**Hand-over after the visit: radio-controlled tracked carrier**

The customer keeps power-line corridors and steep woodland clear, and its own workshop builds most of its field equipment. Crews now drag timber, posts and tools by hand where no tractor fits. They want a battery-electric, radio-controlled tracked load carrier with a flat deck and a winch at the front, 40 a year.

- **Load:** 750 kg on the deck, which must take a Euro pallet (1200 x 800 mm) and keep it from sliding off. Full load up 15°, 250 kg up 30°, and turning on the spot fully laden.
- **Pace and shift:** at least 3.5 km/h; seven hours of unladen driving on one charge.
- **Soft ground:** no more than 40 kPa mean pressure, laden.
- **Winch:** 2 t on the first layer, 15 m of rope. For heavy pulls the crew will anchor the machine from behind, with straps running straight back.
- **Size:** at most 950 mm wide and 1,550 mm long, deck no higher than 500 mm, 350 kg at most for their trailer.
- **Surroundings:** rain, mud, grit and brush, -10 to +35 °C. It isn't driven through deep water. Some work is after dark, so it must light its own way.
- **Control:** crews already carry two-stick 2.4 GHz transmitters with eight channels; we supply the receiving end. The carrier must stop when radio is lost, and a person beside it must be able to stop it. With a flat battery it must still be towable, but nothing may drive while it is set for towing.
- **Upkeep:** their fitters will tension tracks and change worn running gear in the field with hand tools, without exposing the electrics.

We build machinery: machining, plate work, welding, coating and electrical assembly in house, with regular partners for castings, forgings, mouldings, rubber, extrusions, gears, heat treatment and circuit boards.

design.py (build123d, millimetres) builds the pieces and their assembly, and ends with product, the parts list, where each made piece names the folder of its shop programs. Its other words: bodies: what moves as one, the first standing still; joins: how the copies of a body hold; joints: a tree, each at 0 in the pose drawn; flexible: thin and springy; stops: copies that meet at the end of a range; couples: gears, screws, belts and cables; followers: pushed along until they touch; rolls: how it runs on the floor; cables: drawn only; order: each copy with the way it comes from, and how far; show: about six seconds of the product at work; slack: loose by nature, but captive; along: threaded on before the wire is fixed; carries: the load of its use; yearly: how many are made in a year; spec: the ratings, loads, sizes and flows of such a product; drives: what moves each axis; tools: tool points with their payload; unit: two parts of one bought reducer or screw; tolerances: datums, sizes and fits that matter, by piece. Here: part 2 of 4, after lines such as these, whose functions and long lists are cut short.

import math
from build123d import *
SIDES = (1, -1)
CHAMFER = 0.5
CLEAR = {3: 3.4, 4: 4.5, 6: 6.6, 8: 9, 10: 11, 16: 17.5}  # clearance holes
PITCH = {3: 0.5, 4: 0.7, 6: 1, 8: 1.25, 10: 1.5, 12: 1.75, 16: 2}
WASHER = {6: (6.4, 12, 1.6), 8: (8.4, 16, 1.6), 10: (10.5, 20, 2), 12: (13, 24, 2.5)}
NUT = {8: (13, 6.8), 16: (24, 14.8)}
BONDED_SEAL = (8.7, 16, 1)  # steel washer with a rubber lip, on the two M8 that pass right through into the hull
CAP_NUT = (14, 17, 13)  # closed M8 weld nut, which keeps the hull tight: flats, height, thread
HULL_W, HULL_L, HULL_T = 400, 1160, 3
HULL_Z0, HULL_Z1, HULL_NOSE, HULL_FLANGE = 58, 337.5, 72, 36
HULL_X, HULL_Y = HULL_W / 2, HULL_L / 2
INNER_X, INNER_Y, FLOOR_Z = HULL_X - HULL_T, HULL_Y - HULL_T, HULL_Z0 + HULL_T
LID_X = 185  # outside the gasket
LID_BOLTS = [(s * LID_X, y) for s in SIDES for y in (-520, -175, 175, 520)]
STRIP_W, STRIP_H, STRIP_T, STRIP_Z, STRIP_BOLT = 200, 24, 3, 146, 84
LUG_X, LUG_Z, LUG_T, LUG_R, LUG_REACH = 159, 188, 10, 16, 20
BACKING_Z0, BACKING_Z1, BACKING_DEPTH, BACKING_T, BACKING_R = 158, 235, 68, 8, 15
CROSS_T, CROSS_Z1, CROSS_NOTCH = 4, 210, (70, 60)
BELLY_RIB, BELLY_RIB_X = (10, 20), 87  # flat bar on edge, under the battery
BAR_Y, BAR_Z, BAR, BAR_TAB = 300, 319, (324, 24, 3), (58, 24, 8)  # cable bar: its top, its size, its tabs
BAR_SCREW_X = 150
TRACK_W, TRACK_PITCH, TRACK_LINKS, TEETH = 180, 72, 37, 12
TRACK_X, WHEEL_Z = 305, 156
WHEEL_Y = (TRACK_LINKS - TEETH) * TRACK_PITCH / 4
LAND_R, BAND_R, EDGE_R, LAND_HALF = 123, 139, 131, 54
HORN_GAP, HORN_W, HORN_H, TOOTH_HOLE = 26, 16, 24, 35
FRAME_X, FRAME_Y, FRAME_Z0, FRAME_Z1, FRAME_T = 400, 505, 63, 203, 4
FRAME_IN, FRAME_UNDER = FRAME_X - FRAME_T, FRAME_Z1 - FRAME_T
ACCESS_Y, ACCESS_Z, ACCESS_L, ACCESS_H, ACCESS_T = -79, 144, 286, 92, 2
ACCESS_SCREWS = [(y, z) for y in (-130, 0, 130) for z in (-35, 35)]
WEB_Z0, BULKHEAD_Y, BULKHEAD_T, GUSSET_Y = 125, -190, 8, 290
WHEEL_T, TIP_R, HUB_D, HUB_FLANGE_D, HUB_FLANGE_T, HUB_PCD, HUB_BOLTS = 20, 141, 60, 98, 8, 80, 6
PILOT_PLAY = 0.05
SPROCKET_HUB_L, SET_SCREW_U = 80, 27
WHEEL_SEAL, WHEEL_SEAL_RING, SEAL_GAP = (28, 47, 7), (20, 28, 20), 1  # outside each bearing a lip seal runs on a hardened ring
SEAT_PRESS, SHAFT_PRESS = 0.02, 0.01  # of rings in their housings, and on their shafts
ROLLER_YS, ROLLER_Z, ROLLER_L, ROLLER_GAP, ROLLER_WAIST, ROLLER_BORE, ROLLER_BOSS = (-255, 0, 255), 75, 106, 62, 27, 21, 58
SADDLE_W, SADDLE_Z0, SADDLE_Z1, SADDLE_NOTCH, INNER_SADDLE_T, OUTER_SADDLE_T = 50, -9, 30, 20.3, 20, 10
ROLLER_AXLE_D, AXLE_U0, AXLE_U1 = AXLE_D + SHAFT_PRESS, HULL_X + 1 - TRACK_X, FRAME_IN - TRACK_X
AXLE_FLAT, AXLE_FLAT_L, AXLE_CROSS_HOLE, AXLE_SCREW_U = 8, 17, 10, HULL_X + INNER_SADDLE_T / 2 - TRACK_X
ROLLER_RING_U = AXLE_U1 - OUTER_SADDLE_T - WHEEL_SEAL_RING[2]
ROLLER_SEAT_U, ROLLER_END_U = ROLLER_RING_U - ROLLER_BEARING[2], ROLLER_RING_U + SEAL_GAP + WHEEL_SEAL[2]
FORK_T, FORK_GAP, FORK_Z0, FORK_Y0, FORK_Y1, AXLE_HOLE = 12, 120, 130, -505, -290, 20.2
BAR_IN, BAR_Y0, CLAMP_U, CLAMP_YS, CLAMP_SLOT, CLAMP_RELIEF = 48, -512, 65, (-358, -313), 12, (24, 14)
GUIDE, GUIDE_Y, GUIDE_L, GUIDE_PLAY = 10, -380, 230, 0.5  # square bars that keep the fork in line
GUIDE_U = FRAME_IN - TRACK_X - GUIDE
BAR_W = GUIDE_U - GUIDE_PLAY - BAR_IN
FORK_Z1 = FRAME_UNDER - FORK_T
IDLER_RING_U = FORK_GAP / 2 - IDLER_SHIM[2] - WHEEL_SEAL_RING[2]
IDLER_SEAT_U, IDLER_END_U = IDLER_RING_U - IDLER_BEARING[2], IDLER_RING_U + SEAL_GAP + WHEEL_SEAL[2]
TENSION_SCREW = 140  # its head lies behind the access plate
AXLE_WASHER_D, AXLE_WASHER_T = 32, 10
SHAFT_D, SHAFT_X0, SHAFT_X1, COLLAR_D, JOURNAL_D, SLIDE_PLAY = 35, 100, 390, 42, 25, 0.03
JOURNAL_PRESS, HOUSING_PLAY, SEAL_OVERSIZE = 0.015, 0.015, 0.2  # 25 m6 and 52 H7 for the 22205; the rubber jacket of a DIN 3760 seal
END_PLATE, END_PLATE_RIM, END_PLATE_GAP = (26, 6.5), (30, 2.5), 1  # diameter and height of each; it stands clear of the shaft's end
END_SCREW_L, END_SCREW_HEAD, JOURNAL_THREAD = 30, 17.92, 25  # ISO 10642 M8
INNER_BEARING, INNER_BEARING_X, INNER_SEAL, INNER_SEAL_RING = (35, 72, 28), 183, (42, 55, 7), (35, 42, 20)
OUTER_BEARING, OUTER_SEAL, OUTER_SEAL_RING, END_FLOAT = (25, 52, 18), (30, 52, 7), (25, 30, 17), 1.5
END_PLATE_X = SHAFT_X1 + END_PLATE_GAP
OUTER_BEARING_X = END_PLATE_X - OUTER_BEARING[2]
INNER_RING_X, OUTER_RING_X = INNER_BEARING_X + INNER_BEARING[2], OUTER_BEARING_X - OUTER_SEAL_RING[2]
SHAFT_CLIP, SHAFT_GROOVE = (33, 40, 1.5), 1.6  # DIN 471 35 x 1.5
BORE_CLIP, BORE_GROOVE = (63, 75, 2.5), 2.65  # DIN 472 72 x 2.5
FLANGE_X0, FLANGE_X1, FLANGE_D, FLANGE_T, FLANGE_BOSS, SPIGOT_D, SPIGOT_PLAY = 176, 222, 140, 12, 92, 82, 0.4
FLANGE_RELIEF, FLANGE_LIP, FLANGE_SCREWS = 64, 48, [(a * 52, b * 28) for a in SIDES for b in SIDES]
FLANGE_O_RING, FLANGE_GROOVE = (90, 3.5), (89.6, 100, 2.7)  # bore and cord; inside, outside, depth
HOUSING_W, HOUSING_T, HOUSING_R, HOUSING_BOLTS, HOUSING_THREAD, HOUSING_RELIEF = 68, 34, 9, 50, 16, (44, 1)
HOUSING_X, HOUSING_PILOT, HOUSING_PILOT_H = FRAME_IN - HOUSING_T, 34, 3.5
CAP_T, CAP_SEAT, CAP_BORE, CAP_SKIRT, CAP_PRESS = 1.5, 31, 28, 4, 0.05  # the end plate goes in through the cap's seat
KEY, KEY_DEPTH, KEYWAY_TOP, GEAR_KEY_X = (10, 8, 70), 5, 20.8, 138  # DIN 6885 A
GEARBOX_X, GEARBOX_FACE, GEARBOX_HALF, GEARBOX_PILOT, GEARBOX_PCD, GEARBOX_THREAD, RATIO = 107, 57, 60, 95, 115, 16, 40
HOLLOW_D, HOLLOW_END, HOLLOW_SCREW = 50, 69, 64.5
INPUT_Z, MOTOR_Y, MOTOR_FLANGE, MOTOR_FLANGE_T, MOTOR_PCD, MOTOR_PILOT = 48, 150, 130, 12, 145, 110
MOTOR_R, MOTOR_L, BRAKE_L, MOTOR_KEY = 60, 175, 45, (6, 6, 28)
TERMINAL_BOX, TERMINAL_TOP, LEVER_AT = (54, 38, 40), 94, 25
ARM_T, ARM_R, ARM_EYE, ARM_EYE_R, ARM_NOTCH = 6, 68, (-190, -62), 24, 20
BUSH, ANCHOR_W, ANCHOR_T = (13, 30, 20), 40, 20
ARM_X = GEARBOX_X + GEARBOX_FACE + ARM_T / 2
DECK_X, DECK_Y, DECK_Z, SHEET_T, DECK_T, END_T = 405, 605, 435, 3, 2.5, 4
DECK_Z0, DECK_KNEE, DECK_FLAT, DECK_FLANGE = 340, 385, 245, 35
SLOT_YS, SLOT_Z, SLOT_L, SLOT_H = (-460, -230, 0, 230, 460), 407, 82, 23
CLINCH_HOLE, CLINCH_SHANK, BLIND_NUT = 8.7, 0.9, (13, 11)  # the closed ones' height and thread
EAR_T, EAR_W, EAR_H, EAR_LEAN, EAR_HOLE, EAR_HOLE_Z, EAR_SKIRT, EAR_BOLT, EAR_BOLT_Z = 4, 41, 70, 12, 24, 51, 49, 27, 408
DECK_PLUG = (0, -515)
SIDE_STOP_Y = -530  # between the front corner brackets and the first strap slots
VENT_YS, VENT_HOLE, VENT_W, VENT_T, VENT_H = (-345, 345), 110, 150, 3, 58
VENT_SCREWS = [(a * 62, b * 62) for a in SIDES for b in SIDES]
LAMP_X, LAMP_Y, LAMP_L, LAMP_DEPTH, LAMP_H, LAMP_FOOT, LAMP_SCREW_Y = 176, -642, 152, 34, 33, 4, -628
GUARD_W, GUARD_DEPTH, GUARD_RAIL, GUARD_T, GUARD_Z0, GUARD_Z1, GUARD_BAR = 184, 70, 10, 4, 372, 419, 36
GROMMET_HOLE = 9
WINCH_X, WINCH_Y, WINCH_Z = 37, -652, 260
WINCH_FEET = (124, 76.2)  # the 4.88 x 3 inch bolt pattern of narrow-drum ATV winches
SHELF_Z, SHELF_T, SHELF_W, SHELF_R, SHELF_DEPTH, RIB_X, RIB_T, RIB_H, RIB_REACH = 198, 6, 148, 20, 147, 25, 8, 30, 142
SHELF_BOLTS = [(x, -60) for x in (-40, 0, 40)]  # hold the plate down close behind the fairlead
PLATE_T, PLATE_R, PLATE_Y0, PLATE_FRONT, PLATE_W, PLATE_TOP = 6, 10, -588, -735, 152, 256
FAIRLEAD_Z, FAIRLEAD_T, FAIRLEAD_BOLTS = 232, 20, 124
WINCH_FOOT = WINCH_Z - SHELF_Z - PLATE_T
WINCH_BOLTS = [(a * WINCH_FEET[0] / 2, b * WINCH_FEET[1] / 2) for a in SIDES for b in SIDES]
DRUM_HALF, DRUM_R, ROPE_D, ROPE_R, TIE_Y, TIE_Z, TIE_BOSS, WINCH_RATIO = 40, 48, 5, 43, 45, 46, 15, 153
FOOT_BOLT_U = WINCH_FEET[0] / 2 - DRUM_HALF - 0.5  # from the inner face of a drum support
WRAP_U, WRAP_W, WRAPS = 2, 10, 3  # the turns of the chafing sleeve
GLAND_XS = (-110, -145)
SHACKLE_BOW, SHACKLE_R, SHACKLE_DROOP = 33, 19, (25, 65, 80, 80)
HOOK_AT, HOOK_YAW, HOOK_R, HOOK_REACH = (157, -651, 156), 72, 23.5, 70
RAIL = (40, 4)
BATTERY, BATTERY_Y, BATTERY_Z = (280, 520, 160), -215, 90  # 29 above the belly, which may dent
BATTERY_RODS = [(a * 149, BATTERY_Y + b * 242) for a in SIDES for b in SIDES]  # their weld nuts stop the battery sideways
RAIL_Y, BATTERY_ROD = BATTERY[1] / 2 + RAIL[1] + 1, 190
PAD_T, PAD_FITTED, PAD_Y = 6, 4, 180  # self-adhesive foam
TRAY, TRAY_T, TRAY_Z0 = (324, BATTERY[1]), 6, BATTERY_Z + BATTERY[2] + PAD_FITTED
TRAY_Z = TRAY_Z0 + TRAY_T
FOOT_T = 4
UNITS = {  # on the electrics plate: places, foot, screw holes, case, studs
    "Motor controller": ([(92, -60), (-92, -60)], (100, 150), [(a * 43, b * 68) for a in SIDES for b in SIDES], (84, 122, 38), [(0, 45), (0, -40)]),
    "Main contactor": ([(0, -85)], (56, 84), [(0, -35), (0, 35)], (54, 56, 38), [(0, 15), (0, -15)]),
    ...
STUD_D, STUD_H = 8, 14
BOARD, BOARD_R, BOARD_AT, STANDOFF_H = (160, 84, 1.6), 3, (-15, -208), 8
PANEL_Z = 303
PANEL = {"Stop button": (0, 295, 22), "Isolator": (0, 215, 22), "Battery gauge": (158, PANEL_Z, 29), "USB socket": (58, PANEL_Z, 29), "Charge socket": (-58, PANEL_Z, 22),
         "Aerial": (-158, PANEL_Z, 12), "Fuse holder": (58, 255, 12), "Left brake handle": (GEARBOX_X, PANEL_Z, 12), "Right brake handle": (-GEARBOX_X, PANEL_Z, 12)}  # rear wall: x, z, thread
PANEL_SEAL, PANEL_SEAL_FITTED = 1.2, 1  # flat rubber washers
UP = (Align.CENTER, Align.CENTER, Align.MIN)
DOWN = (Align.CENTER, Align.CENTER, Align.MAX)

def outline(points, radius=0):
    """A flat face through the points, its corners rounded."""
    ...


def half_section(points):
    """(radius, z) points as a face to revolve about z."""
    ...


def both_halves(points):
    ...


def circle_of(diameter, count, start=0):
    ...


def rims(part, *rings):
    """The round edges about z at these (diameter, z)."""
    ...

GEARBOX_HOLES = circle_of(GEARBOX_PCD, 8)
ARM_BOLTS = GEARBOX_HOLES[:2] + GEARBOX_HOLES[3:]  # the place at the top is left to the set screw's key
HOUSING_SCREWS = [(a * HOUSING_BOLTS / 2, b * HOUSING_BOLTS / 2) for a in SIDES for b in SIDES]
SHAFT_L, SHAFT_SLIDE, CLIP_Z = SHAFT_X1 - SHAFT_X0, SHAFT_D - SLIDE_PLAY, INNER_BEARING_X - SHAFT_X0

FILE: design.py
FLANGE_FACE, FLANGE_L, FLANGE_SHOULDER, FLANGE_CLIP = (x - FLANGE_X0 for x in (INNER_X, FLANGE_X1, INNER_RING_X, INNER_BEARING_X))
INNER_SEAT, INNER_SEAL_SEAT = (part[1] - SEAT_PRESS for part in (INNER_BEARING, INNER_SEAL))
OUTER_SEAT, HOUSING_SHOULDER = OUTER_BEARING[1] + HOUSING_PLAY, END_PLATE_X + END_FLOAT - HOUSING_X


def make_bearing_flange():  # carries the inner bearing and its lip seal, and seals to the hull by an O-ring
    back = FLANGE_FACE - FLANGE_T
    with BuildPart() as flange:
        revolve(half_section([(d / 2, z) for d, z0, z1 in ((FLANGE_BOSS, 0, back), (FLANGE_D, back, FLANGE_FACE), (SPIGOT_D, FLANGE_FACE, FLANGE_L)) for z in (z0, z1)] + [(0, FLANGE_L), (0, 0)]))
        Hole(FLANGE_LIP / 2)
        for d, z0, z1 in ((INNER_SEAT, 0, FLANGE_SHOULDER), (FLANGE_RELIEF, 0, FLANGE_SHOULDER + 1), (BORE_CLIP[1], FLANGE_CLIP - BORE_GROOVE, FLANGE_CLIP), (INNER_SEAL_SEAT, FLANGE_L - INNER_SEAL[2], FLANGE_L)):
            with Locations((0, 0, z0)):
                Cylinder(d / 2, z1 - z0, align=UP, mode=Mode.SUBTRACT)
        chamfer(rims(flange, (FLANGE_BOSS, 0), (INNER_SEAT, 0), (FLANGE_D, back), (FLANGE_D, FLANGE_FACE), (SPIGOT_D, FLANGE_L), (INNER_SEAL_SEAT, FLANGE_L)), CHAMFER)
        with BuildSketch(Plane.XY.offset(FLANGE_FACE)):
            Circle(FLANGE_GROOVE[1] / 2)
            Circle(FLANGE_GROOVE[0] / 2, mode=Mode.SUBTRACT)
        extrude(amount=-FLANGE_GROOVE[2], mode=Mode.SUBTRACT)
        with Locations(*FLANGE_SCREWS):
            Hole(CLEAR[8] / 2)
    return flange.part


def make_bearing_housing():  # filled with grease; its pilot lies in the track frame, under the cap
    with BuildPart() as housing:
        with BuildSketch():
            RectangleRounded(HOUSING_W, HOUSING_W, HOUSING_R)
        extrude(amount=HOUSING_T)
        Cylinder(HOUSING_PILOT / 2, HOUSING_T + HOUSING_PILOT_H, align=UP)
        Cylinder(OUTER_SEAT / 2, HOUSING_SHOULDER, align=UP, mode=Mode.SUBTRACT)
        Cylinder(HOUSING_RELIEF[0] / 2, HOUSING_SHOULDER + HOUSING_RELIEF[1], align=UP, mode=Mode.SUBTRACT)
        Hole(CAP_SEAT / 2)
        chamfer(rims(housing, (OUTER_SEAT, 0), *[(d, HOUSING_T + HOUSING_PILOT_H) for d in (HOUSING_PILOT, CAP_SEAT)]), CHAMFER)
        with Locations(*[(x, y, HOUSING_T) for x, y in HOUSING_SCREWS]):
            Hole(8 / 2, HOUSING_THREAD)
            Hole((8 - PITCH[8]) / 2, HOUSING_THREAD + 3 * PITCH[8])
    return housing.part


def make_housing_cap():
    skirt = CAP_SEAT + CAP_PRESS
    with BuildPart() as cap:
        Cylinder(HOUSING_PILOT / 2, CAP_T, align=UP)
        Cylinder(skirt / 2, CAP_SKIRT, align=DOWN)
        Cylinder(CAP_BORE / 2, CAP_SKIRT, align=DOWN, mode=Mode.SUBTRACT)
        chamfer(rims(cap, (HOUSING_PILOT, CAP_T), (skirt, -CAP_SKIRT)), CHAMFER)
    return cap.part


def make_torque_arm():  # about the gearbox's output, y up
    x, y = ARM_EYE
    with BuildPart() as arm:
        with BuildSketch():
            Circle(ARM_R)
            add(outline([(0, 0), (x, y + ARM_EYE_R), (x, y - ARM_EYE_R), (0, -ARM_R)]))
            with Locations(ARM_EYE):
                Circle(ARM_EYE_R)
                Circle((BUSH[1] - SEAT_PRESS) / 2, mode=Mode.SUBTRACT)
            Circle((GEARBOX_PILOT + SPIGOT_PLAY) / 2, mode=Mode.SUBTRACT)
            Rectangle(ARM_NOTCH, ARM_R, align=(Align.CENTER, Align.MIN), mode=Mode.SUBTRACT)
            with Locations(*ARM_BOLTS):
                Circle(CLEAR[8] / 2, mode=Mode.SUBTRACT)
        extrude(amount=ARM_T / 2, both=True)
        chamfer([e for e in arm.edges().filter_by(GeomType.CIRCLE) if abs(2 * e.radius - BUSH[1]) < 0.1 and e.center().Z > 0], CHAMFER)
    return arm.part


def make_fork_bar():
    """Slides under the track frame's top, along a guide; about its inner edge, at the idler's axis."""
    with BuildPart() as bar:
        with BuildSketch():
            add(outline([(x, y + WHEEL_Y) for x, y in [(0, BAR_Y0), (BAR_W, BAR_Y0), (BAR_W, FORK_Y1), (0, FORK_Y1)]], 4))
            with Locations(*[(CLAMP_U - BAR_IN, y + WHEEL_Y) for y in CLAMP_YS]):
                Circle(10 / 2, mode=Mode.SUBTRACT)
        extrude(amount=FORK_T / 2, both=True)
    return bar.part


def make_fork_arm():
    y0, y1, z0, z1 = FORK_Y0 + WHEEL_Y, FORK_Y1 + WHEEL_Y, FORK_Z0 - WHEEL_Z, FORK_Z1 - WHEEL_Z
    with BuildPart() as arm:
        with BuildSketch(Plane.YZ) as plan:
            add(outline([(y0, z0), (y1, z0), (y1, z1), (y0, z1)]))
            fillet(plan.vertices().group_by(Axis.X)[0].sort_by(Axis.Y)[0], 10)
            with Locations(*[(y + WHEEL_Y, z1) for y in CLAMP_YS]):  # for the tap and the clamp screws' tips
                RectangleRounded(CLAMP_RELIEF[0], 2 * CLAMP_RELIEF[1], 6, mode=Mode.SUBTRACT)
            Circle(AXLE_HOLE / 2, mode=Mode.SUBTRACT)  # drilled in line through the welded fork
        extrude(amount=FORK_T / 2, both=True)
    return arm.part


def make_fork_yoke():  # the tension screw pushes on its back
    with BuildPart() as yoke:
        with BuildSketch(Plane.XZ):
            with Locations((0, (FORK_Z0 + FORK_Z1) / 2 - WHEEL_Z)):
                Rectangle(FORK_GAP, FORK_Z1 - FORK_Z0)
        extrude(amount=FORK_T)
    return yoke.part


# ---------------------------------------------------------------- bought units

def on_track(s):
    """The place at length s along the cords, from the idler's top rearward; z points out from the line between the wheels' axes."""
    run, half_turn = 2 * WHEEL_Y, TEETH * TRACK_PITCH / 2
    lap, s = divmod(s % (TRACK_LINKS * TRACK_PITCH), run + half_turn)
    return Rot(X=180 * lap) * Pos(0, min(s, run) - WHEEL_Y, 0) * Rot(X=-180 * max(s - run, 0) / half_turn)


def track_lug(side):
    """A tread bar, kinked forward toward the middle, with hollow flanks."""
    with BuildPart() as lug:
        for r, half, u0, u1 in ((BAND_R - 6, 29, 14, 89.5), (BAND_R + 4, 16, 15, 89), (WHEEL_Z, 8, 19, 84)):
            ridge = [(side * u, v) for u, v in ((u0, -11), (31, -11), (50, 3), (u1, 3))]
            with BuildSketch(Plane.XY.offset(r)):
                add(outline([(u, v - half) for u, v in ridge] + [(u, v + half) for u, v in reversed(ridge)]))
        loft(ruled=True)
    return lug.part


def track_horn():
    with BuildPart() as horn:
        for r, w, length in ((LAND_R + 3, HORN_W, 28), (LAND_R - HORN_H, HORN_W / 2, 15)):
            with BuildSketch(Plane.XY.offset(r)):
                Rectangle(w, length)
        loft(ruled=True)
    return horn.part


def make_track():
    section = outline(both_halves([(LAND_HALF, LAND_R), (TRACK_W / 2, EDGE_R), (TRACK_W / 2, BAND_R)]), 2.5)
    links = [k * TRACK_PITCH for k in range(TRACK_LINKS)]
    lugs, horn = {s: track_lug(s) for s in SIDES}, track_horn()
    with BuildPart() as track:
        for half in (Rot(), Rot(X=180)):
            extrude(half * (Plane.XZ * section), WHEEL_Y, both=True)
            revolve(half * Pos(0, -WHEEL_Y) * (Plane.XZ * section), Axis((half * Pos(0, -WHEEL_Y)).position, (1, 0, 0)), 180)
        add([on_track(s + (side > 0) * TRACK_PITCH / 2) * lugs[side] for s in links for side in SIDES])
        add([on_track(s) * Pos(side * (HORN_GAP + HORN_W) / 2, 0) * horn for s in links for side in SIDES])
        with Locations(*[on_track(s + TRACK_PITCH / 2) * Pos(0, 0, BAND_R - 8) for s in links]):
            Box(HORN_GAP - 1, TOOTH_HOLE, 24, mode=Mode.SUBTRACT)
        with Locations((0, 0, -WHEEL_Z)):  # flattened on the ground
            Box(2 * TRACK_W, 4 * WHEEL_Y, 10, align=DOWN, mode=Mode.SUBTRACT)
    return track.part


INPUT_AXIS = Plane((0, -MOTOR_Y, INPUT_Z), x_dir=(1, 0, 0), z_dir=(0, 1, 0))  # from the motor's face into the gearbox
MOTOR_BOLTS = circle_of(MOTOR_PCD, 4, 45)


def make_gearbox_case():
    with BuildPart() as case:
        with Locations(Plane.YZ):
            for d, half in ((160, 42), (2 * ARM_R, GEARBOX_FACE), (GEARBOX_PILOT - PILOT_PLAY, GEARBOX_HALF)):
                Cylinder(d / 2, 2 * half)
        with BuildSketch(INPUT_AXIS.offset(30)):
            RectangleRounded(80, 80, 14)
        extrude(amount=MOTOR_Y - 30)
        with BuildSketch(INPUT_AXIS):
            RectangleRounded(MOTOR_FLANGE, MOTOR_FLANGE, 8)
        extrude(amount=16)
        with Locations(INPUT_AXIS):
            Cylinder(38, 30, align=UP)
            Cylinder(20, 80.05, align=UP, mode=Mode.SUBTRACT)
            Cylinder(17, 110, align=UP, mode=Mode.SUBTRACT)
            Cylinder(MOTOR_PILOT / 2, 4, align=UP, mode=Mode.SUBTRACT)
            with Locations(*MOTOR_BOLTS):
                Cylinder(8 / 2, 16, align=UP, mode=Mode.SUBTRACT)
        with Locations(*[(x, -MOTOR_Y / 2 + 15, INPUT_Z + 40) for x in (-20, -10, 0, 10, 20)]):  # fins
            Box(3, MOTOR_Y - 30, 12)
        with Locations(Plane.YZ):
            Cylinder(68, 44, mode=Mode.SUBTRACT)
            Hole((HOLLOW_D + 0.1) / 2)
            with Locations(*[(y, z, s * GEARBOX_FACE) for y, z in GEARBOX_HOLES for s in SIDES]):
                Cylinder(8 / 2, 2 * GEARBOX_THREAD, mode=Mode.SUBTRACT)
    return case.part


def make_gearbox_output():  # the last wheel on the hollow shaft
    with BuildPart() as wheel:
        with Locations((0, 0, -GEARBOX_HALF)):
            Cylinder(HOLLOW_D / 2, GEARBOX_HALF + HOLLOW_END, align=UP)
        Cylinder(58.5, 28)
        Hole(SHAFT_D / 2)
        chamfer(rims(wheel, (SHAFT_D, HOLLOW_END)), CHAMFER)
        Box(KEYWAY_TOP, KEY[0], 2 * HOLLOW_END, align=(Align.MIN, Align.CENTER, Align.CENTER), mode=Mode.SUBTRACT)
        with Locations(Plane.XZ * Pos(0, HOLLOW_SCREW)):
            Hole(6 / 2)
    return wheel.part


def make_gearbox_input():  # the pinion on its hollow shaft
    with BuildPart() as pinion:
        revolve(half_section([(0, 44), (9.52, 44), (9.52, 3.2), (19.95, 3.2), (19.95, 80), (16, 80), (16, 100), (0, 100)]))
        Box(12.3, MOTOR_KEY[0], 44, align=(Align.MIN, Align.CENTER, Align.MIN), mode=Mode.SUBTRACT)
    return pinion.part


def make_motor_stator():  # -y is up
    with BuildPart() as motor:
        with BuildSketch():
            RectangleRounded(MOTOR_FLANGE, MOTOR_FLANGE, 8)
            with Locations(*MOTOR_BOLTS):
                Circle(CLEAR[8] / 2, mode=Mode.SUBTRACT)
        extrude(amount=-MOTOR_FLANGE_T)
        Cylinder((MOTOR_PILOT - PILOT_PLAY) / 2, 3, align=UP)
        Cylinder(MOTOR_R, MOTOR_L, align=DOWN)
        with Locations(*[(0, 0, -30 - 12 * k) for k in range(8)]):  # cooling grooves
            Cylinder(MOTOR_R, 5, mode=Mode.SUBTRACT)
            Cylinder(MOTOR_R - 4, 5)
        with Locations((0, -TERMINAL_TOP, 5 - MOTOR_L)):  # terminal box: phases, Hall sensors and brake
            Box(*TERMINAL_BOX, align=(Align.CENTER, Align.MIN, Align.MIN))
        with Locations((0, 0, -20)):
            Cylinder(32, MOTOR_L - 40, align=DOWN, mode=Mode.SUBTRACT)
        Hole(9.55)
    return motor.part


def make_motor_rotor():
    with BuildPart() as rotor:
        revolve(half_section([(0, 42), (9.5, 42), (9.5, -21), (31, -21), (31, 21 - MOTOR_L), (9.5, 21 - MOTOR_L), (9.5, -MOTOR_L - 12), (38, -MOTOR_L - 12), (38, -MOTOR_L - 18), (0, -MOTOR_L - 18)]))
        with BuildSketch(Plane.YZ.offset(6)):
            with Locations((0, 24)):
                SlotOverall(MOTOR_KEY[2], MOTOR_KEY[0], rotation=90)
        extrude(amount=4, mode=Mode.SUBTRACT)
    return rotor.part


def make_motor_brake():  # springs press the disc on the rotor's tail; the coil frees it, and so does the lever
    with BuildPart() as brake:
        Cylinder(50, BRAKE_L, align=DOWN)
        chamfer(rims(brake, (100, -BRAKE_L)), 3)
        with Locations((0, 0, -LEVER_AT)):
            Box(10, PANEL_Z + 6 - WHEEL_Z - INPUT_Z, 6, align=(Align.CENTER, Align.MAX, Align.MAX))
        Cylinder(12, 12, align=DOWN, mode=Mode.SUBTRACT)
        with Locations((0, 0, -11.7)):
            Cylinder(40, 6.6, align=DOWN, mode=Mode.SUBTRACT)
    return brake.part


def winch_support():
    """A drum support with its feet, ribs and tie-bar bosses; z is the drum's axis, from the drum's side outward."""
    with BuildPart() as support:
        with BuildSketch():
            add(outline(both_halves([(50, -WINCH_FOOT), (50, -20), (TIE_Y + 7, 20), (TIE_Y + 7, TIE_Z + 8), (TIE_Y - 9, TIE_Z + 8), (20, 45)]), 4))
        extrude(amount=TIE_BOSS)
        Cylinder(52, 20, align=UP)
        with Locations(*[(s * WINCH_FEET[1] / 2, -WINCH_FOOT) for s in SIDES]):
            Box(24, 6, FOOT_BOLT_U + 10, align=(Align.CENTER, Align.MIN, Align.MIN))
            Box(12, 30, FOOT_BOLT_U + 8, align=(Align.CENTER, Align.MIN, Align.MIN))
        with Locations(*[Plane.XZ * Pos(s * WINCH_FEET[1] / 2, FOOT_BOLT_U, WINCH_FOOT) for s in SIDES]):
            Hole(8 / 2, 20)
        with Locations(*[(s * TIE_Y, TIE_Z) for s in SIDES]):
            Hole(CLEAR[6] / 2)
        Hole(15.05)
    return support.part


def make_winch_motor():
    with BuildPart() as motor:
        add(winch_support())
        revolve(half_section([(0, 20), (42, 20), (42, 30), (39, 30), (39, 144), (38, 144), (38, 145), (39.5, 145), (39.5, 162), (0, 162)]))  # can and end cap
        fillet(rims(motor, (79, 162)), 6)
        with Locations((0, 0, 30)):
            Cylinder(27, 120, align=UP, mode=Mode.SUBTRACT)
        with Locations((0, 0, 20)):
            Cylinder(5.05, 10, align=UP, mode=Mode.SUBTRACT)
        with Locations(*[Plane.YZ * Pos(0, WINCH_X - DRUM_HALF - 0.5 - x, -37) for x in GLAND_XS]):  # booted terminals
            Cylinder(6, 10, align=DOWN)
    return motor.part

def make_winch_gear_case():
    with BuildPart() as case:
        add(winch_support())
        revolve(half_section([(0, 20), (51, 20), (51, 34), (48, 35), (48, 37), (50, 37), (48, 63), (0, 63)]))
        fillet(rims(case, (96, 63)), 5)
        with Locations((0, 0, 20)), PolarLocations(51, 12):  # ribs over the case's screws
            Box(4, 7, 13, align=UP)
        with Locations((0, 0, 12)):
            Cylinder(38, 44, align=UP, mode=Mode.SUBTRACT)
    return case.part


def make_winch_knob():  # frees the drum
    with BuildPart() as knob:
        Cylinder(33, 6, align=UP)
        with BuildSketch():
            Circle(30)
            with PolarLocations(43, 4, 45):
                Circle(21, mode=Mode.SUBTRACT)
            with Locations((32, 0)):
                RectangleRounded(18, 11, 3)
        extrude(amount=19)
        with Locations((0, 0, 19)):
            Cylinder(15, 4)
            Cylinder(11, 4, mode=Mode.SUBTRACT)
            Cylinder(8, 4)
    return knob.part


def make_winch_drum():  # with the last planet carrier
    h = DRUM_HALF
    with BuildPart() as drum:
        revolve(half_section([(5.05, -h - 18), (15, -h - 18), (15, -h), (DRUM_R, -h), (DRUM_R, 3 - h), (25, 3 - h), (25, h - 3), (DRUM_R, h - 3), (DRUM_R, h), (15, h), (15, h + 13), (37, h + 13), (37, h + 50), (5.05, h + 50)]))
    return drum.part


def make_winch_rope():
    """15 m wound on the drum."""
    turns, half = 7, DRUM_HALF - 3
    with BuildPart() as rope:
        with BuildSketch(Plane.XZ):
            add(outline([(25, -half), (ROPE_R, -half), (ROPE_R, half), (25, half)]))
            with Locations((ROPE_R - 0.5, (WRAP_U - half) / 2)), GridLocations(0, (WRAP_U + half) / turns, 1, turns):
                Circle(ROPE_D / 2)
        revolve()
    return rope.part


def make_rope_sleeve():
    """The chafing sleeve on the rope's last turns."""
    with BuildPart() as sleeve:
        with BuildSketch(Plane.XZ):
            with Locations((ROPE_R, WRAP_U + WRAPS * WRAP_W / 2)):
                Rectangle(2, WRAPS * WRAP_W, align=(Align.MIN, Align.CENTER))
                with Locations((2, 0)), GridLocations(0, WRAP_W, 1, WRAPS):
                    SlotOverall(WRAP_W - 0.4, 3.6, rotation=90)
        revolve()
    return sleeve.part


def make_winch_armature():  # its shaft runs through the drum to the first sun gear
    with BuildPart() as armature:
        revolve(half_section([(0, -DRUM_HALF - 150.3), (26, -DRUM_HALF - 150.3), (26, -DRUM_HALF - 30.7), (5, -DRUM_HALF - 30.7), (5, DRUM_HALF + 54), (0, DRUM_HALF + 54)]))
    return armature.part


def make_winch_tie_bar():
    with BuildPart() as bar:
        Cylinder(5.5, 2 * DRUM_HALF + 1)
        with Locations(*[(0, 0, s * DRUM_HALF) for s in SIDES]):
            Cylinder(6 / 2, 25, mode=Mode.SUBTRACT)
    return bar.part


def make_fairlead():
    with BuildPart() as fairlead:
        extrude(outline(both_halves([(44, -23), (76, -9), (76, 9), (44, 23)]), 11), FAIRLEAD_T)
        with BuildSketch():
            SlotOverall(70, 15)
        extrude(amount=FAIRLEAD_T, mode=Mode.SUBTRACT)
        face = fairlead.faces().sort_by(Axis.Z)[-1]
        fillet(face.inner_wires()[0].edges(), 6)
        chamfer(fairlead.faces().sort_by(Axis.Z)[-1].outer_wire().edges(), 1)
        with Locations((0, 0, FAIRLEAD_T)), GridLocations(FAIRLEAD_BOLTS, 0, 2, 1):
            CounterBoreHole(CLEAR[8] / 2, 9, 9)
    return fairlead.part


def make_shackle():
    """About its pin's axis z; the bow lies toward -x."""
    leg = Vector(-8, 0, 11)
    to_leg = leg - Vector(-SHACKLE_BOW, 0, 0)
    a = math.atan2(to_leg.Z, to_leg.X) + math.acos(SHACKLE_R / to_leg.length)
    x, z = SHACKLE_R * math.cos(a) - SHACKLE_BOW, SHACKLE_R * math.sin(a)
    with BuildPart() as shackle:
        with BuildLine() as path:
            first = Line(leg, (x, 0, z))
            ThreePointArc((x, 0, z), (-SHACKLE_BOW - SHACKLE_R, 0, 0), (x, 0, -z))
            Line((x, 0, -z), (leg.X, 0, -leg.Z))
        with BuildSketch(Plane(leg, z_dir=first % 0)):
            Circle(4.8)
        sweep(path=path.line)
        with Locations((0, 0, leg.Z), (0, 0, -leg.Z)):
            Cylinder(12, 11)
        chamfer(rims(shackle, *[(24, s * (leg.Z + k * 5.5)) for s in SIDES for k in SIDES]), 0.6)
        Hole(10 / 2)
        Cylinder(10.4 / 2, 20, align=UP, mode=Mode.SUBTRACT)
    return shackle.part


def make_shackle_pin():
    with BuildPart() as pin:
        revolve(half_section([(0, -16.5), (5, -16.5), (5, 16.5), (9, 16.5), (9, 21), (6, 23), (0, 23)]))
        with BuildSketch(Plane.XZ):
            with Locations((0, 26)):
                Circle(8)
                Circle(2.5, mode=Mode.SUBTRACT)
        extrude(amount=3.5, both=True)
    return pin.part


def make_hook():
    """Clevis slip hook with its pin and latch, about the middle of its throat; the clevis lies toward -x, the tip toward +z."""
    bowl = [(HOOK_R * math.cos(math.radians(a)), HOOK_R * math.sin(math.radians(a)), deep, wide) for a, deep, wide in
            ((-125, 7, 5.5), (-90, 7.5, 6), (-55, 8, 6), (-20, 8, 6), (15, 7.5, 6), (50, 7, 5.5), (85, 6.5, 5))]
    stations = [(-46, 0, 10, 6), (-34, -4, 7.5, 5.5), (-24, -11, 7, 5.5), *bowl, (-12, 24, 5.5, 4.5), (-25, 27, 2.5, 2.5)]
    spine = [Vector(x, 0, z) for x, z, _, _ in stations]
    with BuildPart() as hook:
        for k, (_, _, deep, wide) in enumerate(stations):
            along = spine[min(k + 1, len(spine) - 1)] - spine[max(k - 1, 0)]
            with BuildSketch(Plane(spine[k], x_dir=along.cross(Vector(0, 1, 0)), z_dir=along)):
                Ellipse(deep, wide)
        loft()
        with BuildSketch(Plane.XZ):
            add(outline([(-HOOK_REACH - 10, -15), (-52, -15), (-41, -7), (-41, 15), (-HOOK_REACH - 10, 15)], 3))
            with Locations((-HOOK_REACH - 10, 0)):
                SlotOverall(50, 13, mode=Mode.SUBTRACT)
        extrude(amount=8, both=True)
        with Locations((-HOOK_REACH, 0, 0)):
            Cylinder(4.5, 44)
        with Locations((-HOOK_REACH, 0, -16)):
            Cylinder(7, 4)
        extrude(Plane.XZ * outline([(-45, 11), (-12, 17), (-12, 20), (-45, 17)]), 3.5, both=True)
    return hook.part


LAMP_END_SCREW = (-5, 3)


def make_lamp():
    """LED bar about its middle, shining toward -y."""
    with BuildPart() as lamp:
        with BuildSketch(Plane.YZ):
            RectangleRounded(LAMP_DEPTH, LAMP_H, 4)
        extrude(amount=LAMP_L / 2, both=True)
        with Locations((0, -LAMP_DEPTH / 2, 0)):
            Box(LAMP_L - 10, 2 * 9, LAMP_H - 6, mode=Mode.SUBTRACT)
        with Locations(*[(0, LAMP_DEPTH / 2, z) for z in (-10, -6, 6, 10)]):  # fins
            Box(LAMP_L - 10, 8, 2, mode=Mode.SUBTRACT)
        with Locations((0, LAMP_SCREW_Y - LAMP_Y, -LAMP_H / 2 - LAMP_FOOT)):
            Box(26, 22, 16, align=UP)
            Cylinder(6 / 2, 13, align=UP, mode=Mode.SUBTRACT)
        with Locations(*[Plane.YZ * Pos(*LAMP_END_SCREW, s * LAMP_L / 2) for s in SIDES]):
            Hole(4 / 2, 10)
    return lamp.part


def make_lamp_reflector():
    """Six cups, each round its LED; z points forward."""
    with BuildPart() as reflector:
        Box(LAMP_L - 10, LAMP_H - 6, 8, align=UP)
        with Locations((0, 0, 1)), GridLocations((LAMP_L - 12) / 6, 0, 6, 1):
            Cone(4, 11, 7, align=UP, mode=Mode.SUBTRACT)
            Cylinder(2.5, 2.5, align=UP)
    return reflector.part


def make_lamp_lens():
    with BuildPart() as lens:
        Box(LAMP_L - 10, LAMP_H - 6, 1, align=UP)
    return lens.part


def make_lamp_end_screw():
    with BuildPart() as head:
        Cylinder(5, 1.5, align=UP)
        Cylinder(4 / 2, 8, align=DOWN)
        with BuildSketch(Plane.XY.offset(0.5)):
            RegularPolygon(2, 6, major_radius=False)
        extrude(amount=1, mode=Mode.SUBTRACT)
    return head.part


POLE_X, POLE_Z = 14, 125


def make_drive_battery():
    with BuildPart() as battery:
        Box(*BATTERY, align=UP)
        fillet(battery.edges().filter_by(Axis.Z), 8)
        with Locations(*[Plane.XZ * Pos(s * POLE_X, POLE_Z, -BATTERY[1] / 2) for s in SIDES]):
            Cylinder(10, 4, align=DOWN)
            Cylinder(STUD_D / 2, 4 + STUD_H, align=DOWN)
        with Locations(Plane.XZ * Pos(-POLE_X, POLE_Z - 45, -BATTERY[1] / 2)):  # charge port
            Cylinder(8, 10, align=DOWN)
    return battery.part


def make_terminal_fuse():
    with BuildPart() as fuse:
        Box(24, 24, 20, align=UP)
        Cylinder(STUD_D / 2, 20 + STUD_H, align=UP)
        Cylinder(STUD_D / 2, STUD_H + 1, align=UP, mode=Mode.SUBTRACT)
    return fuse.part


def plate_unit(name):
    """A cased unit of the electrics plate, on its foot, with its studs."""
    _, foot, holes, case, studs = UNITS[name]
    with BuildPart() as unit:
        with BuildSketch():
            RectangleRounded(*foot, 4)
            with Locations(*holes):
                Circle(CLEAR[4] / 2, mode=Mode.SUBTRACT)
        extrude(amount=FOOT_T)
        with BuildSketch():
            RectangleRounded(*case[:2], 6)
        extrude(amount=case[2])
        chamfer(unit.edges().group_by(Axis.Z)[-1], 1.5)
        for x, y in studs:
            with Locations((x, y, case[2])):
                Cylinder(8, 2, align=UP)
                Cylinder(STUD_D / 2, STUD_H, align=UP)
    return unit.part


def panel_unit(thread, behind, *front):
    """A round panel part about its seat on the wall; front is its outline outside, as (radius, z)."""
    with BuildPart() as unit:
        revolve(half_section([(0, -behind), (thread / 2 - 1, -behind), (thread / 2 - 1, -14), (thread / 2, -14), (thread / 2, 0), *front, (0, front[-1][1])]))
    return unit.part


def make_brake_handle():  # pulled and turned, it holds one brake open for towing
    with BuildPart() as handle:
        add(panel_unit(12, 30, (9, 0), (9, 6), (4, 6), (4, 26)))
        with Locations(Plane.YZ * Pos(0, 28)):
            Cylinder(6, 48)
    return handle.part


def make_air_outlet():
    neck, hood = VENT_HOLE / 2 + 3, 78
    with BuildPart() as vent:
        with BuildSketch():
            RectangleRounded(VENT_W, VENT_W, 10)
            with Locations(*VENT_SCREWS):
                Circle(CLEAR[6] / 2, mode=Mode.SUBTRACT)
        extrude(amount=VENT_T)
        Cylinder(neck, VENT_H - 20, align=UP)
        with PolarLocations(neck, 4):
            Box(8, 6, VENT_H - 1, align=UP)
        Hole(VENT_HOLE / 2)
        revolve(half_section([(0, VENT_H), (hood - 6, VENT_H), (hood, VENT_H - 6), (hood, 22), (hood - 2, 22), (hood - 2, VENT_H - 7), (hood - 7, VENT_H - 2), (0, VENT_H - 2)]))
    return vent.part


def make_fan():
    with BuildPart() as fan:
        add(make_air_outlet())
        Cylinder(20, 30, align=UP)
        with PolarLocations(0, 2, angular_range=180):
            Box(VENT_HOLE + 2, 5, 4, align=UP)
        with Locations((0, 0, 18)), PolarLocations(34, 7):
            Box(34, 1.5, 20, rotation=(50, 0, 0))
    return fan.part


def make_vent_seal():
    with BuildPart() as seal:
        with BuildSketch():
            RectangleRounded(VENT_W, VENT_W, 10)
            Circle(VENT_HOLE / 2, mode=Mode.SUBTRACT)
            with Locations(*VENT_SCREWS):
                Circle(CLEAR[6] / 2, mode=Mode.SUBTRACT)
        extrude(amount=PANEL_SEAL)
    return seal.part


def make_isolator():
    """About its seat inside the wall, with its key in."""
    with BuildPart() as switch:
        Cylinder(26, 35, align=DOWN)
        Cylinder(22 / 2, 16, align=UP)
        Box(19, 6, 32, align=UP)
        with Locations((POLE_X, 0, -35), (-POLE_X, 0, -35)):
            Cylinder(STUD_D / 2, STUD_H, align=DOWN)
    return switch.part


def make_grommet():
    with BuildPart() as grommet:
        revolve(half_section([(2.5, -1.5), (5.5, -1.5), (5.5, 0), (GROMMET_HOLE / 2, 0), (GROMMET_HOLE / 2, END_T), (6.5, END_T), (6.5, END_T + 2), (2.5, END_T + 2)]))
    return grommet.part


def make_gland():
    with BuildPart() as gland:
        revolve(half_section([(4.2, -8), (8, -8), (8, 0), (7.6, 0), (7.6, 5.5), (10.6, 5.5), (10.6, 19), (7.6, 25), (4.2, 25)]))
        with BuildSketch():
            RegularPolygon(19 / 2, 6, major_radius=False)
            Circle(4.2, mode=Mode.SUBTRACT)
        extrude(amount=3.5)
    return gland.part


# ---------------------------------------------------------------- standard parts

def ring(bore, outside, width):
    with BuildPart() as part:
        Cylinder(outside / 2, width, align=UP)
        Hole(bore / 2)
    return part.part


def bearing_ring(bore, outside, width, seat):
    """Its corners are broken on the diameter that is seated."""
    with BuildPart() as part:
        add(ring(bore, outside, width))
        chamfer(rims(part, (seat, 0), (seat, width)), CHAMFER)
    return part.part


def bearing(bore, outside, width, split):
    """Inner and outer ring."""
    return bearing_ring(bore, split, width, bore), bearing_ring(split + 0.6, outside, width, outside)


def circlip(bore, outside, width):
    with BuildPart() as clip:
        add(ring(bore, outside, width))
        Box(outside, bore / 6, width, align=(Align.MAX, Align.CENTER, Align.MIN), mode=Mode.SUBTRACT)
    return clip.part


def lip_seal(bore, outside, width):
    r0, r1 = bore / 2, outside / 2
    with BuildPart() as seal:
        revolve(half_section([(r1, 0), (r1, width), (r0 + 1, width), (r0 + 1, 3), (r0, 2), (r0, 1.5), (r0 + 2.5, 1), (r0 + 2.5, width - 2), (r1 - 2, width - 2), (r1 - 2, 0)]))
    return seal.part


def o_ring(bore, cord):
    with BuildPart() as part:
        Torus((bore + cord) / 2, cord / 2)
    return part.part


def key(width, height, length):
    """Stands on x = 0, along z."""
    with BuildPart() as part:
        with BuildSketch(Plane.YZ):
            SlotOverall(length, width, rotation=90)
        extrude(amount=height)
    return part.part


def cap_screw(d, length):
    head, socket = {3: (5.5, 2.5), 4: (7, 3), 6: (10, 5), 8: (13, 6), 10: (16, 8)}[d]
    with BuildPart() as screw:
        Cylinder(head / 2, d, align=UP)
        chamfer(rims(screw, (head, d)), d / 12)
        Cylinder(d / 2, length, align=DOWN)
        with BuildSketch(Plane.XY.offset(d)):
            RegularPolygon(socket / 2, 6, major_radius=False)
        extrude(amount=-0.55 * d, mode=Mode.SUBTRACT)
    return screw.part


def countersunk_screw(length):
    """ISO 10642, M8."""
    r, head = 8 / 2, END_SCREW_HEAD / 2
    with BuildPart() as screw:
        revolve(half_section([(0, 0), (head, 0), (r, r - head), (r, -length), (0, -length)]))
        with BuildSketch():
            RegularPolygon(5 / 2, 6, major_radius=False)
        extrude(amount=-3.5, mode=Mode.SUBTRACT)
    return screw.part


def set_screw(d, length):
    with BuildPart() as screw:
        Cylinder(d / 2, length, align=DOWN)
        with BuildSketch():
            RegularPolygon(d / 4, 6, major_radius=False)
        extrude(amount=-0.39 * length, mode=Mode.SUBTRACT)
    return screw.part


def hex_bolt(d, length):
    flats, height = {8: (13, 5.3), 10: (16, 6.4), 12: (18, 7.5), 16: (24, 10)}[d]
    with BuildPart() as bolt:
        with BuildSketch():
            RegularPolygon(flats / 2, 6, major_radius=False)
        extrude(amount=height)
        Cylinder(d / 2, length, align=DOWN)
    return bolt.part


def flange_screw(length):
    """ISO 7380-2, M6."""
    with BuildPart() as screw:
        with BuildSketch(Plane.XZ):
            with BuildLine():
                Polyline((2.5, 3.3), (0, 3.3), (0, -length), (3, -length), (3, 0), (6.8, 0), (6.8, 1.2), (5, 1.2))
                RadiusArc((5, 1.2), (2.5, 3.3), -5.6)
            make_face()
        revolve()
        with BuildSketch(Plane.XY.offset(3.3)):
            RegularPolygon(2, 6, major_radius=False)
        extrude(amount=-2.1, mode=Mode.SUBTRACT)
    return screw.part


def nut(d, flats, height, collar=0):
    with BuildPart() as part:
        with BuildSketch():
            RegularPolygon(flats / 2, 6, major_radius=False)
        extrude(amount=height)
        if collar:
            Cylinder(0.45 * flats, height + collar, align=UP)
        Hole(d / 2)
    return part.part


def cap_nut():
    flats, height, depth = CAP_NUT
    with BuildPart() as part:
        with BuildSketch():
            RegularPolygon(flats / 2, 6, major_radius=False)
        extrude(amount=6.5)
        Cylinder(flats / 2 - 1, height, align=UP)
        fillet(rims(part, (flats - 2, height)), 3)
        Cylinder(8 / 2, depth, align=UP, mode=Mode.SUBTRACT)
    return part.part


def clinch_nut(height=4, depth=4):
    with BuildPart() as part:
        Cylinder(11 / 2, height, align=UP)
        Cylinder(CLINCH_HOLE / 2, CLINCH_SHANK, align=DOWN)
        with Locations((0, 0, -CLINCH_SHANK)):
            Cylinder(6 / 2, CLINCH_SHANK + depth, align=UP, mode=Mode.SUBTRACT)
    return part.part


def rod(d, length):
    with BuildPart() as part:
        Cylinder(d / 2, length, align=DOWN)
    return part.part


def make_standoff():
    with BuildPart() as part:
        with BuildSketch():
            RegularPolygon(5.5 / 2, 6, major_radius=False)
        extrude(amount=STANDOFF_H)
        Cylinder(3 / 2, 6, align=DOWN)
        with Locations((0, 0, STANDOFF_H)):
            Hole(3 / 2, 6)
    return part.part


# ---------------------------------------------------------------- where the copies sit

FORWARD, REARWARD, ABOVE, BELOW, LEFT, RIGHT = (0, -1, 0), (0, 1, 0), (0, 0, 1), (0, 0, -1), (1, 0, 0), (-1, 0, 0)


def facing(way, *points):
    """Places whose z points that way."""
    return [Location(Plane(p, x_dir=REARWARD if way[0] else LEFT, z_dir=way)) for p in points]


def outward(*points, way=1):
    """Places on the left, then their twins on the right; z points away from the middle."""
    return [facing((s * way, 0, 0), (s * x, y, z))[0] for s in SIDES for x, y, z in points]


def inward(*points):
    return outward(*points, way=-1)


def upright(*points):
    """As outward, but y points up on both sides."""
    return [Pos(s * x, y, z) * Rot(Z=90 - 90 * s) * facing(LEFT, (0, 0, 0))[0] for s in SIDES for x, y, z in points]


def paired(*points):
    return [Pos(s * x, y, z) for s in SIDES for x, y, z in points]


def raised(places, height):
    return [at * Pos(0, 0, height) for at in places]


def on_shaft(x):
    return outward((x, WHEEL_Y, WHEEL_Z))


def on_idler(*us):
    return outward(*[(TRACK_X + u, -WHEEL_Y, WHEEL_Z) for u in us])


def on_rollers(*us):
    return upright(*[(TRACK_X + u, y, ROLLER_Z) for y in ROLLER_YS for u in us])


def wheel_ends(u, ys, z):
    """The inner and the outer end of each of these wheels; z points out of the wheel."""
    return [facing((s * e, 0, 0), (s * (TRACK_X + e * u), y, z))[0] for s in SIDES for y in ys for e in (-1, 1)]


def round_axis(x, y, spots):
    return outward(*[(x, y + a, WHEEL_Z + b) for a, b in spots])


def on_tensioner(way, y):
    return facing(way, *[(s * TRACK_X, y, WHEEL_Z) for s in SIDES])


def on_rear_wall(y, way, *names):
    return facing(way, *[(PANEL[n][0], y, PANEL[n][1]) for n in names])


GLAND_SEATS, DECK_PLUG_SEAT = facing(REARWARD, *[(x, -INNER_Y, WINCH_Z) for x in GLAND_XS]), Pos(*DECK_PLUG, DECK_Z0 + DECK_T)
SIDE_STOP_SEATS = outward((DECK_X, SIDE_STOP_Y, SLOT_Z))
CORNERS = [Pos(a * DECK_X, b * DECK_Y, DECK_Z) * Rot(Z=turn) for a, b, turn in ((1, 1, 0), (-1, 1, 90), (-1, -1, 180), (1, -1, 270))]
EAR_FACES = [corner * at for corner in CORNERS for at in facing(LEFT, (EAR_T, -EAR_BOLT, EAR_BOLT_Z - DECK_Z)) + facing(REARWARD, (-EAR_BOLT, EAR_T, EAR_BOLT_Z - DECK_Z))]
MOTORS = [at * INPUT_AXIS.location for at in paired((GEARBOX_X, WHEEL_Y, WHEEL_Z))]
LUGS = [(s * LUG_X, e * (HULL_Y + LUG_REACH), LUG_Z) for e in (-1, 1) for s in SIDES]
SHACKLES = [Pos(p) * Rot(Z=180 * (p[1] > 0)) * Rot(X=droop) * facing(LEFT, (0, 0, 0))[0] for p, droop in zip(LUGS, SHACKLE_DROOP)]
LAMP_FRONT = LAMP_Y - LAMP_DEPTH / 2
WINCH = Pos(WINCH_X, WINCH_Y, WINCH_Z)
WINCH_AXIS = [WINCH * facing(LEFT, (0, 0, 0))[0]]
HOOK = Pos(HOOK_AT) * Rot(Z=HOOK_YAW)
FAIRLEAD_SCREWS = [WINCH_X + s * FAIRLEAD_BOLTS / 2 for s in SIDES]
ROLLER_RINGS, ROLLER_SEAL_RINGS = wheel_ends(ROLLER_SEAT_U, ROLLER_YS, ROLLER_Z), wheel_ends(ROLLER_RING_U, ROLLER_YS, ROLLER_Z)
IDLER_RINGS, IDLER_SEAL_RINGS = wheel_ends(IDLER_SEAT_U, [-WHEEL_Y], WHEEL_Z), wheel_ends(IDLER_RING_U, [-WHEEL_Y], WHEEL_Z)
EYE, KEY_FLOOR, HUB_SET_SCREW, GEAR_SET_SCREW = (WHEEL_Y + ARM_EYE[0], WHEEL_Z + ARM_EYE[1]), SHAFT_SLIDE / 2 - KEY_DEPTH, 10, 8
VENT_SEATS = [Pos(0, y, DECK_Z0 + DECK_T) for y in VENT_YS]
SMALL_UNITS = [name for name, (_, _, d) in PANEL.items() if d == 12]
STRIP_SEATS = facing(FORWARD, *[(s * STRIP_BOLT, -HULL_Y, STRIP_Z) for s in SIDES])
SEALED = {"Strip": raised(STRIP_SEATS, BONDED_SEAL[2] + STRIP_T), "Nose": STRIP_SEATS}  # seats of the bonded seals
WASHED = {  # screws and nuts that bear on a washer: its seat, and the size
    "Roller": (outward(*[(FRAME_X, y, ROLLER_Z) for y in ROLLER_YS]), 8),
    "Cable bar": (paired((BAR_SCREW_X, BAR_Y, BAR_Z)), 6),
    "Access": (outward(*[(FRAME_X + ACCESS_T, ACCESS_Y + y, ACCESS_Z + z) for y, z in ACCESS_SCREWS]), 6),
    "Clamp": (paired(*[(TRACK_X + s * CLAMP_U, y, FRAME_Z1) for s in SIDES for y in CLAMP_YS]), 10),
    "Ear": (EAR_FACES, 8),
    "Winch": (facing(BELOW, *[(WINCH_X + x, WINCH_Y + y, SHELF_Z - SHELF_T) for x, y in WINCH_BOLTS]), 8),
    "Lamp": (facing(BELOW, *[(s * LAMP_X, LAMP_SCREW_Y, GUARD_Z0) for s in SIDES]), 6),
    "Battery": ([Pos(x, y, TRAY_Z) for x, y in BATTERY_RODS], 8),
    "Lid": ([Pos(x, y, DECK_Z0 + DECK_T) for x, y in LID_BOLTS], 8),
    "Anchor": (inward((ARM_X - BUSH[2] / 2, *EYE)), 12),
}
HEADS = {name: raised(seats, WASHER[size][2]) for name, (seats, size) in WASHED.items()}
AXLE_ENDS = [facing((e, 0, 0), (s * TRACK_X + e * (FORK_GAP / 2 + FORK_T), -WHEEL_Y, WHEEL_Z))[0] for s in SIDES for e in SIDES]
WELD_NUT, LARGE_WELD_NUT, PANEL_NUT_H = (14, 6.5), (24, 13), 5

PLACES = {
    "Hull tub": [Pos()], "Left hull side": [Pos()], "Right hull side": [Pos()], "Left track frame": [Pos()], "Right track frame": [Pos()],
    "Bulkhead": [Pos(s * TRACK_X, BULKHEAD_Y, WHEEL_Z) * Rot(Z=90 - 90 * s) for s in SIDES],
    "Frame gusset": [Pos(s * TRACK_X, GUSSET_Y, WHEEL_Z) * Rot(Z=90 - 90 * s) for s in SIDES],
    "Backing angle": [Pos(0, -INNER_Y, BACKING_Z0)],
    "Nose rib": [Pos(WINCH_X + s * RIB_X, -INNER_Y, BACKING_Z0) for s in SIDES],
    "Lug beam": [Pos(0, INNER_Y, LUG_Z)],
    "Cross plate": [Pos(0, BATTERY_Y - s * (RAIL_Y + CROSS_T / 2), FLOOR_Z) for s in SIDES],
    "Deck bearer": paired((LID_X, 0, HULL_Z1)),
    "Cable bar tab": [Pos(s * INNER_X, BAR_Y, BAR_Z - BAR[2]) * Rot(Z=90 - 90 * s) for s in SIDES],
    "Cable bar": [Pos(0, BAR_Y, BAR_Z - BAR[2])], "Cable bar screw": HEADS["Cable bar"],
    "Winch shelf": [Pos(WINCH_X, WINCH_Y, SHELF_Z)],
    "Belly rib": paired((BELLY_RIB_X, BATTERY_Y, FLOOR_Z + BELLY_RIB[1] / 2)),
    "Shackle lug": [Pos(p) * Rot(Z=180 * (p[1] > 0)) * facing(LEFT, (0, 0, 0))[0] for p in LUGS],
    "Battery rail": [Pos(0, BATTERY_Y - s * RAIL_Y, BATTERY_Z - RAIL[1]) * Rot(Z=90 - 90 * s) for s in SIDES],
    "Inner saddle": on_rollers(AXLE_SCREW_U), "Outer saddle": on_rollers(AXLE_U1 - OUTER_SADDLE_T / 2),
    "Fork guide": paired((TRACK_X - GUIDE_U - GUIDE / 2, GUIDE_Y, FRAME_UNDER - GUIDE / 2), (TRACK_X + GUIDE_U + GUIDE / 2, GUIDE_Y, FRAME_UNDER - FRAME_T - GUIDE / 2)),
    "Anchor block": upright((INNER_X - ANCHOR_T / 2, *EYE)), "Flange nut": round_axis(HULL_X, WHEEL_Y, FLANGE_SCREWS),
    "Lid nut": facing(BELOW, *[(x, y, HULL_Z1 - HULL_T) for x, y in LID_BOLTS]),
    "Rod nut": [Pos(x, y, BATTERY_Z) for x, y in BATTERY_RODS],
    "Nose strip": facing(FORWARD, (0, -HULL_Y - BONDED_SEAL[2], STRIP_Z)),
    "Strip screw": raised(SEALED["Strip"], BONDED_SEAL[2]),
    "Strip nut": facing(REARWARD, *[(s * STRIP_BOLT, -INNER_Y, STRIP_Z) for s in SIDES]),
    "Access plate": outward((FRAME_X, ACCESS_Y, ACCESS_Z)),
    "Access screw": HEADS["Access"], "Access nut": inward(*[(FRAME_IN, ACCESS_Y + y, ACCESS_Z + z) for y, z in ACCESS_SCREWS]),

    "Track": paired((TRACK_X, 0, WHEEL_Z)),
    "Roller": on_rollers(0), "Roller axle": on_rollers(0),
    "Roller inner ring": ROLLER_RINGS, "Roller outer ring": ROLLER_RINGS,
    "Roller seal ring": ROLLER_SEAL_RINGS, "Roller lip seal": raised(ROLLER_SEAL_RINGS, SEAL_GAP),
    "Roller shim": on_rollers(AXLE_SCREW_U + INNER_SADDLE_T / 2), "Roller screw": HEADS["Roller"],
    "Saddle screw": [at * Pos(0, -AXLE_FLAT) * Rot(X=90) for at in on_rollers(AXLE_SCREW_U)],

    "Idler": on_idler(0), "Idler hub": on_idler(0), "Idler axle": on_idler(0),
    "Idler screw": round_axis(TRACK_X + WHEEL_T / 2, -WHEEL_Y, circle_of(HUB_PCD, HUB_BOLTS)),
    "Idler sleeve": on_idler(-IDLER_SEAT_U), "Idler shim": raised(IDLER_SEAL_RINGS, WHEEL_SEAL_RING[2]),
    "Idler seal ring": IDLER_SEAL_RINGS, "Idler lip seal": raised(IDLER_SEAL_RINGS, SEAL_GAP),
    "Idler inner ring": IDLER_RINGS, "Idler outer ring": IDLER_RINGS,
    "Fork bar": [Pos(s * TRACK_X + e * BAR_IN, -WHEEL_Y, FORK_Z1 + FORK_T / 2) * Rot(Y=90 - 90 * e) for s in SIDES for e in SIDES],
    "Fork arm": [Pos(s * TRACK_X + e * (FORK_GAP + FORK_T) / 2, -WHEEL_Y, WHEEL_Z) for s in SIDES for e in SIDES],
    "Fork yoke": paired((TRACK_X, FORK_Y1, WHEEL_Z)),
    "Axle washer": AXLE_ENDS, "Axle bolt": raised(AXLE_ENDS, AXLE_WASHER_T),
    "Clamp screw": HEADS["Clamp"],
    "Tension screw": on_tensioner(REARWARD, FORK_Y1 + TENSION_SCREW),
    "Tension nut": on_tensioner(FORWARD, BULKHEAD_Y - BULKHEAD_T / 2), "Lock nut": on_tensioner(REARWARD, BULKHEAD_Y + BULKHEAD_T / 2),

    "Sprocket": on_shaft(TRACK_X), "Sprocket hub": on_shaft(TRACK_X),
    "Sprocket screw": round_axis(TRACK_X + WHEEL_T / 2, WHEEL_Y, circle_of(HUB_PCD, HUB_BOLTS)),
    "Drive shaft": on_shaft(SHAFT_X0),
    "Hub key": [at * Pos(KEY_FLOOR, 0) for at in on_shaft(TRACK_X)], "Gear key": [at * Pos(KEY_FLOOR, 0) for at in on_shaft(GEAR_KEY_X)],
    "Hub set screw": facing(REARWARD, *[(s * TRACK_X + e * SET_SCREW_U, WHEEL_Y + KEY_FLOOR + KEY[1] + HUB_SET_SCREW, WHEEL_Z) for s in SIDES for e in SIDES]),
    "Bearing flange": on_shaft(FLANGE_X0), "Flange O-ring": on_shaft(INNER_X - FLANGE_GROOVE[2] / 2),
    "Flange screw": inward(*[(INNER_X - FLANGE_T, WHEEL_Y + y, WHEEL_Z + z) for y, z in FLANGE_SCREWS]),
    "Shaft inner ring": on_shaft(INNER_BEARING_X), "Shaft outer ring": on_shaft(INNER_BEARING_X),
    "Shaft clip": on_shaft(INNER_BEARING_X - SHAFT_CLIP[2]), "Bore clip": on_shaft(INNER_BEARING_X - BORE_CLIP[2]),
    "Shaft seal ring": on_shaft(INNER_RING_X), "Shaft lip seal": on_shaft(FLANGE_X1 - INNER_SEAL[2]),
    "Bearing housing": on_shaft(HOUSING_X), "Housing screw": round_axis(FRAME_X, WHEEL_Y, HOUSING_SCREWS),

    "Journal inner ring": on_shaft(OUTER_BEARING_X), "Journal outer ring": on_shaft(OUTER_BEARING_X),
    "Journal end plate": on_shaft(END_PLATE_X), "Journal screw": on_shaft(END_PLATE_X + END_PLATE[1]), "Housing cap": on_shaft(FRAME_IN + HOUSING_PILOT_H),
    "Journal seal ring": on_shaft(OUTER_RING_X), "Journal lip seal": inward((HOUSING_X + OUTER_SEAL[2], WHEEL_Y, WHEEL_Z)),
    "Gearbox case": paired((GEARBOX_X, WHEEL_Y, WHEEL_Z)), "Gearbox output": on_shaft(GEARBOX_X), "Gearbox input": MOTORS,
    "Gear set screw": paired((GEARBOX_X + HOLLOW_SCREW, WHEEL_Y, WHEEL_Z + SHAFT_SLIDE / 2 + GEAR_SET_SCREW)),
    "Torque arm": facing(LEFT, *[(s * ARM_X, WHEEL_Y, WHEEL_Z) for s in SIDES]), "Arm bolt": round_axis(ARM_X + ARM_T / 2, WHEEL_Y, ARM_BOLTS),
    "Arm bush": outward((ARM_X - BUSH[2] / 2, *EYE)), "Anchor bolt": HEADS["Anchor"],
    "Motor stator": MOTORS, "Motor rotor": MOTORS, "Motor brake": raised(MOTORS, -MOTOR_L),
    "Motor key": [at * Pos(6, 0, 24) for at in MOTORS],
    "Motor screw": [at * Pos(x, y, -MOTOR_FLANGE_T) * Rot(X=180) for at in MOTORS for x, y in MOTOR_BOLTS],

    "Winch plate": [Pos(WINCH_X, WINCH_Y, SHELF_Z)],
    "Winch motor": [WINCH * Rot(Z=180) * facing(LEFT, (DRUM_HALF + 0.5, 0, 0))[0]],
    "Winch gear case": raised(WINCH_AXIS, DRUM_HALF + 0.5), "Winch knob": raised(WINCH_AXIS, DRUM_HALF + 63.5),
    "Winch drum": WINCH_AXIS, "Winch rope": WINCH_AXIS, "Rope sleeve": WINCH_AXIS, "Winch armature": WINCH_AXIS,
    "Winch tie bar": [WINCH_AXIS[0] * Pos(s * TIE_Y, TIE_Z) for s in SIDES],
    "Winch tie screw": [facing((e, 0, 0), (WINCH_X + e * (DRUM_HALF + 0.5 + TIE_BOSS), WINCH_Y + s * TIE_Y, WINCH_Z + TIE_Z))[0] for s in SIDES for e in SIDES],
    "Winch bolt": HEADS["Winch"],
    "Shelf bolt": [Pos(WINCH_X + x, WINCH_Y + y, SHELF_Z + PLATE_T) for x, y in SHELF_BOLTS],
    "Shelf nut": facing(BELOW, *[(WINCH_X + x, WINCH_Y + y, SHELF_Z - SHELF_T) for x, y in SHELF_BOLTS]),
    "Fairlead": facing(FORWARD, (WINCH_X, PLATE_FRONT, FAIRLEAD_Z)),
    "Fairlead screw": facing(FORWARD, *[(x, PLATE_FRONT - FAIRLEAD_T + 9, FAIRLEAD_Z) for x in FAIRLEAD_SCREWS]),
    "Fairlead nut": facing(REARWARD, *[(x, PLATE_FRONT + PLATE_T, FAIRLEAD_Z) for x in FAIRLEAD_SCREWS]),
    "Shackle": SHACKLES, "Shackle pin": SHACKLES, "Hook": [HOOK],
    "Gland": raised(GLAND_SEATS, PANEL_SEAL_FITTED), "Gland seal": GLAND_SEATS, "Gland nut": facing(FORWARD, *[(x, -HULL_Y, WINCH_Z) for x in GLAND_XS]),

    "Drive battery": [Pos(0, BATTERY_Y, BATTERY_Z)],
    "Terminal fuse": facing(REARWARD, (POLE_X, BATTERY_Y + BATTERY[1] / 2 + 4, BATTERY_Z + POLE_Z)),
    "Battery pad": [Pos(0, BATTERY_Y + s * PAD_Y, BATTERY_Z + BATTERY[2] + (PAD_FITTED - PAD_T) / 2) for s in SIDES],
    "Battery rod": facing(BELOW, *[(x, y, BATTERY_Z + 0.5) for x, y in BATTERY_RODS]),
    "Battery nut": HEADS["Battery"], "Plate nut": [Pos(x, y, TRAY_Z0 - NUT[8][1]) for x, y in BATTERY_RODS],
    "Electrics plate": [Pos(0, BATTERY_Y, TRAY_Z0)],
    **{name: [Pos(x, y, TRAY_Z) for x, y in unit[0]] for name, unit in UNITS.items()},
